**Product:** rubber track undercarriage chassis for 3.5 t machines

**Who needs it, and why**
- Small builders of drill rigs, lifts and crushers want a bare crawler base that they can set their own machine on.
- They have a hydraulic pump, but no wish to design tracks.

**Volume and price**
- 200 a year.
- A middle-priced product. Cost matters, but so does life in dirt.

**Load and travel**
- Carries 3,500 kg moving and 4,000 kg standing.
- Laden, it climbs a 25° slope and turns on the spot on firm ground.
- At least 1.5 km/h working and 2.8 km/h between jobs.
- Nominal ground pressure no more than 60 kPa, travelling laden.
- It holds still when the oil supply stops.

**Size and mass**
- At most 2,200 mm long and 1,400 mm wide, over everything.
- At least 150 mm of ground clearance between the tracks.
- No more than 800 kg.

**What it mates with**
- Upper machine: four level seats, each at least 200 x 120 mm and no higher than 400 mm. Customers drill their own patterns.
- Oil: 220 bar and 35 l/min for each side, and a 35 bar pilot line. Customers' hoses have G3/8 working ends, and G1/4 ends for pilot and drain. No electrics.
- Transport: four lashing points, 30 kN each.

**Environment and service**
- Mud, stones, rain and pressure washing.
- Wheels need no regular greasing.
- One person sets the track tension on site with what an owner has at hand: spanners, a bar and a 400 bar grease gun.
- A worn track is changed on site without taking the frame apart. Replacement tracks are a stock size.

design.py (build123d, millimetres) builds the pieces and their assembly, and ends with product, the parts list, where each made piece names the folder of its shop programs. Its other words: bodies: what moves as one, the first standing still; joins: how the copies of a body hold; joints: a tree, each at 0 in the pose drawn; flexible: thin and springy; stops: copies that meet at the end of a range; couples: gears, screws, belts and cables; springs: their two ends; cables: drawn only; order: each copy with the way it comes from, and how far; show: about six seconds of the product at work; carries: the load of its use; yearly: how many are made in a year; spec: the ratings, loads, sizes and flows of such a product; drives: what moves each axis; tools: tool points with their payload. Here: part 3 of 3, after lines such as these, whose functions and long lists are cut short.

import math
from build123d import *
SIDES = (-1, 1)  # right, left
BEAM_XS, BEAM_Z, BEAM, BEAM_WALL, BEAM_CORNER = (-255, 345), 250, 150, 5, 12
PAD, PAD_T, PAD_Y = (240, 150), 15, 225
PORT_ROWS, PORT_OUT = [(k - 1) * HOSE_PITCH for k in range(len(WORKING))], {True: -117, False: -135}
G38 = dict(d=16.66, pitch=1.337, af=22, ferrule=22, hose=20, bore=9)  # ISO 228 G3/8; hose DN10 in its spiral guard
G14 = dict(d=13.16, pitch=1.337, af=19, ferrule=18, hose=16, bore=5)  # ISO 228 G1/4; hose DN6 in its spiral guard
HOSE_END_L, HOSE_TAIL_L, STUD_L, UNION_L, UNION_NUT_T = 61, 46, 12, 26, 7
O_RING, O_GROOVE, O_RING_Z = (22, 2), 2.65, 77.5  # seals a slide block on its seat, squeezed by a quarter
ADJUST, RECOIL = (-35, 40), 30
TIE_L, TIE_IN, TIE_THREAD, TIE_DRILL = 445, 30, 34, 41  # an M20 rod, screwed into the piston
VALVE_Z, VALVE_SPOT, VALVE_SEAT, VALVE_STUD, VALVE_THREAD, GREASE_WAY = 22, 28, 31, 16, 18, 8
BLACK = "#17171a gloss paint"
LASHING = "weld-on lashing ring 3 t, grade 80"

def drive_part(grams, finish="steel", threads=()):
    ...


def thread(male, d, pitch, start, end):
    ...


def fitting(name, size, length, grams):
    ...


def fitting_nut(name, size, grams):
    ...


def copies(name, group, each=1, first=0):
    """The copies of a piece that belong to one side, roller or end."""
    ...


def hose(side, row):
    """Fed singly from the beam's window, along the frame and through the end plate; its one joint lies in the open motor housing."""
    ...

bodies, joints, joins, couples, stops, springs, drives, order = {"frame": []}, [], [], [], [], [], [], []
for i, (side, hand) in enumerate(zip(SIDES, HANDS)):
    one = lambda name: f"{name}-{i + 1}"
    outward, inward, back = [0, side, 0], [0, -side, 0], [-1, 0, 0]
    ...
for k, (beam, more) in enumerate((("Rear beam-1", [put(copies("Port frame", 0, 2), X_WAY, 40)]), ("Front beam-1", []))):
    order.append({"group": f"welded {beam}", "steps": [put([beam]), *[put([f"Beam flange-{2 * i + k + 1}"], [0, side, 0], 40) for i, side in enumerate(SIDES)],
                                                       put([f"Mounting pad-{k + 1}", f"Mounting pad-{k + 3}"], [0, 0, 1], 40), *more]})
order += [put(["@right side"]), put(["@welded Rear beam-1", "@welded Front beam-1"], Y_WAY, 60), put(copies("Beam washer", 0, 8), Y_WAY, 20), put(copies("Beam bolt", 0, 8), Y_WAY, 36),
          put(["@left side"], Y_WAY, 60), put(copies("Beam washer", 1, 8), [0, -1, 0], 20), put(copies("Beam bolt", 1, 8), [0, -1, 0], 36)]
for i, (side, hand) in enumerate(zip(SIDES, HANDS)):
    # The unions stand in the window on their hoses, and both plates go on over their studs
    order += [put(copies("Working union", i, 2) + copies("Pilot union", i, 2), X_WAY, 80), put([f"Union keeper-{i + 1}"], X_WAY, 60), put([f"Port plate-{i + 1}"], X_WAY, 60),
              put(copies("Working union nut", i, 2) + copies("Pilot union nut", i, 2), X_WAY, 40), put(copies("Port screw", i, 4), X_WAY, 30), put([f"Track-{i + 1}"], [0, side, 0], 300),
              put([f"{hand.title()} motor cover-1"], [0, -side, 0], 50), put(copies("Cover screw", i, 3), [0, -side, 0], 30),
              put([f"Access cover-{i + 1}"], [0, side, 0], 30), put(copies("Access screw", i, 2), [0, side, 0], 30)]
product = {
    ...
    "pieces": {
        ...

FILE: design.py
        "Motor rotor": drive_part(1900), "Swash plate": drive_part(700), "Brake pack": drive_part(1500), "Motor bearing": drive_part(70),
        "Main bearing inner ring": drive_part(400), "Main bearing outer ring": drive_part(350), "Hub seal ring": drive_part(250), "Case seal ring": drive_part(250),
        "Planet carrier": drive_part(1250), "First planet": drive_part(490), "Second planet": drive_part(530),
        "Ring saddle": {"bought": LASHING, "material": "structural steel S355", "finish": BLACK, "grams": 430},
        "Lashing ring": {"bought": LASHING, "material": "alloy steel 42CrMo4", "finish": "#e0123c paint", "grams": 650},
        "Bush": {"bought": "flanged bimetal bush 30 x 34 x 34, flange 42", "material": "steel strip with sintered bronze lining", "finish": "bronze", "grams": 60},
        "Seal ring": {"bought": "floating face seal ring 45 x 58 x 10, hard iron with NBR toric", "material": "cast iron", "finish": "dark grey", "grams": 50},
        "Oil plug": {"bought": "taper screw plug DIN906 M10x1, steel, hexagon socket 5", "material": "mild steel S235", "finish": "blackened steel", "grams": 3.9, "threads": [thread(True, 10, 1, (0, 0, 0), (0, 0, -8))]},
        "Spring pin": {"bought": "roll pin 8 x 50, ISO 8752", "material": "spring steel", "finish": "oiled spring steel", "grams": 11},
        "Piston cup": {"bought": "hydraulic rod seal 40 x 50 x 7, polyurethane u-cup, 400 bar", "material": "polyurethane 93 shore a", "finish": "blue", "grams": 4.75},
        "Wiper": {"bought": "rod wiper seal 40 x 48 x 4/7, polyurethane rubber, 90 shore a", "material": "TPU", "finish": "blue", "grams": 2.8},
        "Bonded seal": {"bought": "bonded seal M14, 14.7 x 22 x 1.5, nitrile, 400 bar", "material": "zinc steel", "finish": "zinc steel", "grams": 1.8},
        "Edge trim": {"bought": "rubber edge trim for 6 mm plate, 270 long", "material": "rubber EPDM", "finish": "black rubber", "grams": 13},
        "Shaft O-ring": {"bought": f"ORING {O_RING[0]}x{O_RING[1]}", "material": "rubber NBR"},
        "Stem circlip": {"bought": "shaft circlip DIN 471 40 x 1.75", "material": "spring steel", "finish": "blackened spring steel", "grams": 6, "flexible": True},
        "Grease valve": fitting("track adjuster grease valve M14x1.5, hexagon 22", dict(d=14, pitch=1.5), VALVE_STUD, 88),
        "Working hose end": fitting("hydraulic hose end DN10 with stud G3/8, 330 bar", G38, STUD_L, 140),
        "Pilot hose end": fitting("hydraulic hose end DN6 with stud G1/4, 400 bar", G14, STUD_L, 100),
        "Working union": fitting("hydraulic bulkhead union G3/8, in one piece with its crimped hose tail DN10, 330 bar", G38, UNION_L, 115),
        "Pilot union": fitting("hydraulic bulkhead union G1/4, in one piece with its crimped hose tail DN6, 400 bar", G14, UNION_L, 85),
        "Working union nut": fitting_nut("bulkhead lock nut G3/8", G38, 11),
        "Pilot union nut": fitting_nut("bulkhead lock nut G1/4", G14, 9),
        # Screws, bolts and the tie rod are of grade 10.9, and all go in with thread locker
        "Axle bolt": {"bought": "ISO4017 M14x35", "finish": "zinc steel"},
        "Axle washer": {"bought": "ISO7089 M14", "finish": "zinc steel"},
        "Beam bolt": {"bought": "ISO4017 M16x35", "finish": "zinc steel"},
        "Beam washer": {"bought": "ISO7089 M16", "finish": "zinc steel"},
        "Cover screw": {"bought": "ISO4762 M8x12", "finish": "blackened steel"},
        "Access screw": {"bought": "ISO4017 M8x20", "finish": "zinc steel"},
        "Port screw": {"bought": "ISO4762 M8x16", "finish": "blackened steel"},
        "Barrel screw": {"bought": "ISO4762 M8x20", "finish": "blackened steel"},
        "Sprocket screw": {"bought": "ISO4762 M12x30", "finish": "blackened steel"},
        "Drive screw": {"bought": "ISO4762 M12x35", "finish": "blackened steel"},
        "Yoke screw": {"bought": "ISO4762 M12x40", "finish": "blackened steel"},
        "Tie rod": {"bought": f"ROD M20x{TIE_L}"},
        "Tie washer": {"bought": "ISO7089 M20"},
        "Tie nut": {"bought": "ISO4032 M20"},
        "Lock nut": {"bought": "ISO4035 M20"},
    },
    "bodies": bodies,
    "joins": joins,
    "joints": joints,
    "stops": stops,
    "couples": couples,
    "springs": springs,
    "drives": drives,
    # Supply: oil from the upper machine, 220 bar and 35 l/min a side, at the four unions of each port plate; there is nothing electric.
    # Each motor: lines A and B (DN10, 330 bar) from its travel valve, a case drain from its upper drain port and a 35 bar pilot line for high range (DN6).
    # Each brake: lifted by the pressure in A or B through the counterbalance valve. The upper machine's stop button dumps the pressure, and the springs close both brakes.
    "cables": [hose(side, row) for side in SIDES for row in range(len(PORT_ROWS))],
    "order": order,
    # The upper machine stands on all four pads; the point lies midway between them
    "tools": [{"on": "Rear beam-1", "at": [sum(BEAM_XS) / 2, 0, BEAM_Z + BEAM / 2 + PAD_T], "payload_kg": 3500}],
    "carries": [{"on": copies("Mounting pad", 0, 4), "newtons": 39240}],
    "show": [{"move": {"right sprocket": 360, "left sprocket": 360}, "seconds": 2.2, "steady": True},
             {"move": {"right sprocket": 540, "left sprocket": 180}, "seconds": 1.4, "steady": True},
             {"move": {"right recoil": -RECOIL, "left recoil": -RECOIL}, "seconds": 0.5},
             {"move": {"right recoil": 0, "left recoil": 0}, "seconds": 0.5},
             {"move": {"right tension": ADJUST[0], "left tension": ADJUST[0]}, "seconds": 0.8},
             {"move": {"right tension": 0, "left tension": 0}, "seconds": 0.8}],
    "spec": {"size": [1982, 1242, 460], "grams": 650000,
             # Stalled in reverse, a track pulls 22 kN, and its two runs press the idler back with twice that
             "loads": [{"joint": "right sprocket", "newton_metres": 4050}, {"on": "Idler-1", "newtons": 45000, "way": [-1, 0, 0]}, {"in": "Grease barrel-1", "bar": 230},
                       {"on": "Ring saddle-1", "newtons": 30000, "way": [0, -0.7, -0.7]}]},
}
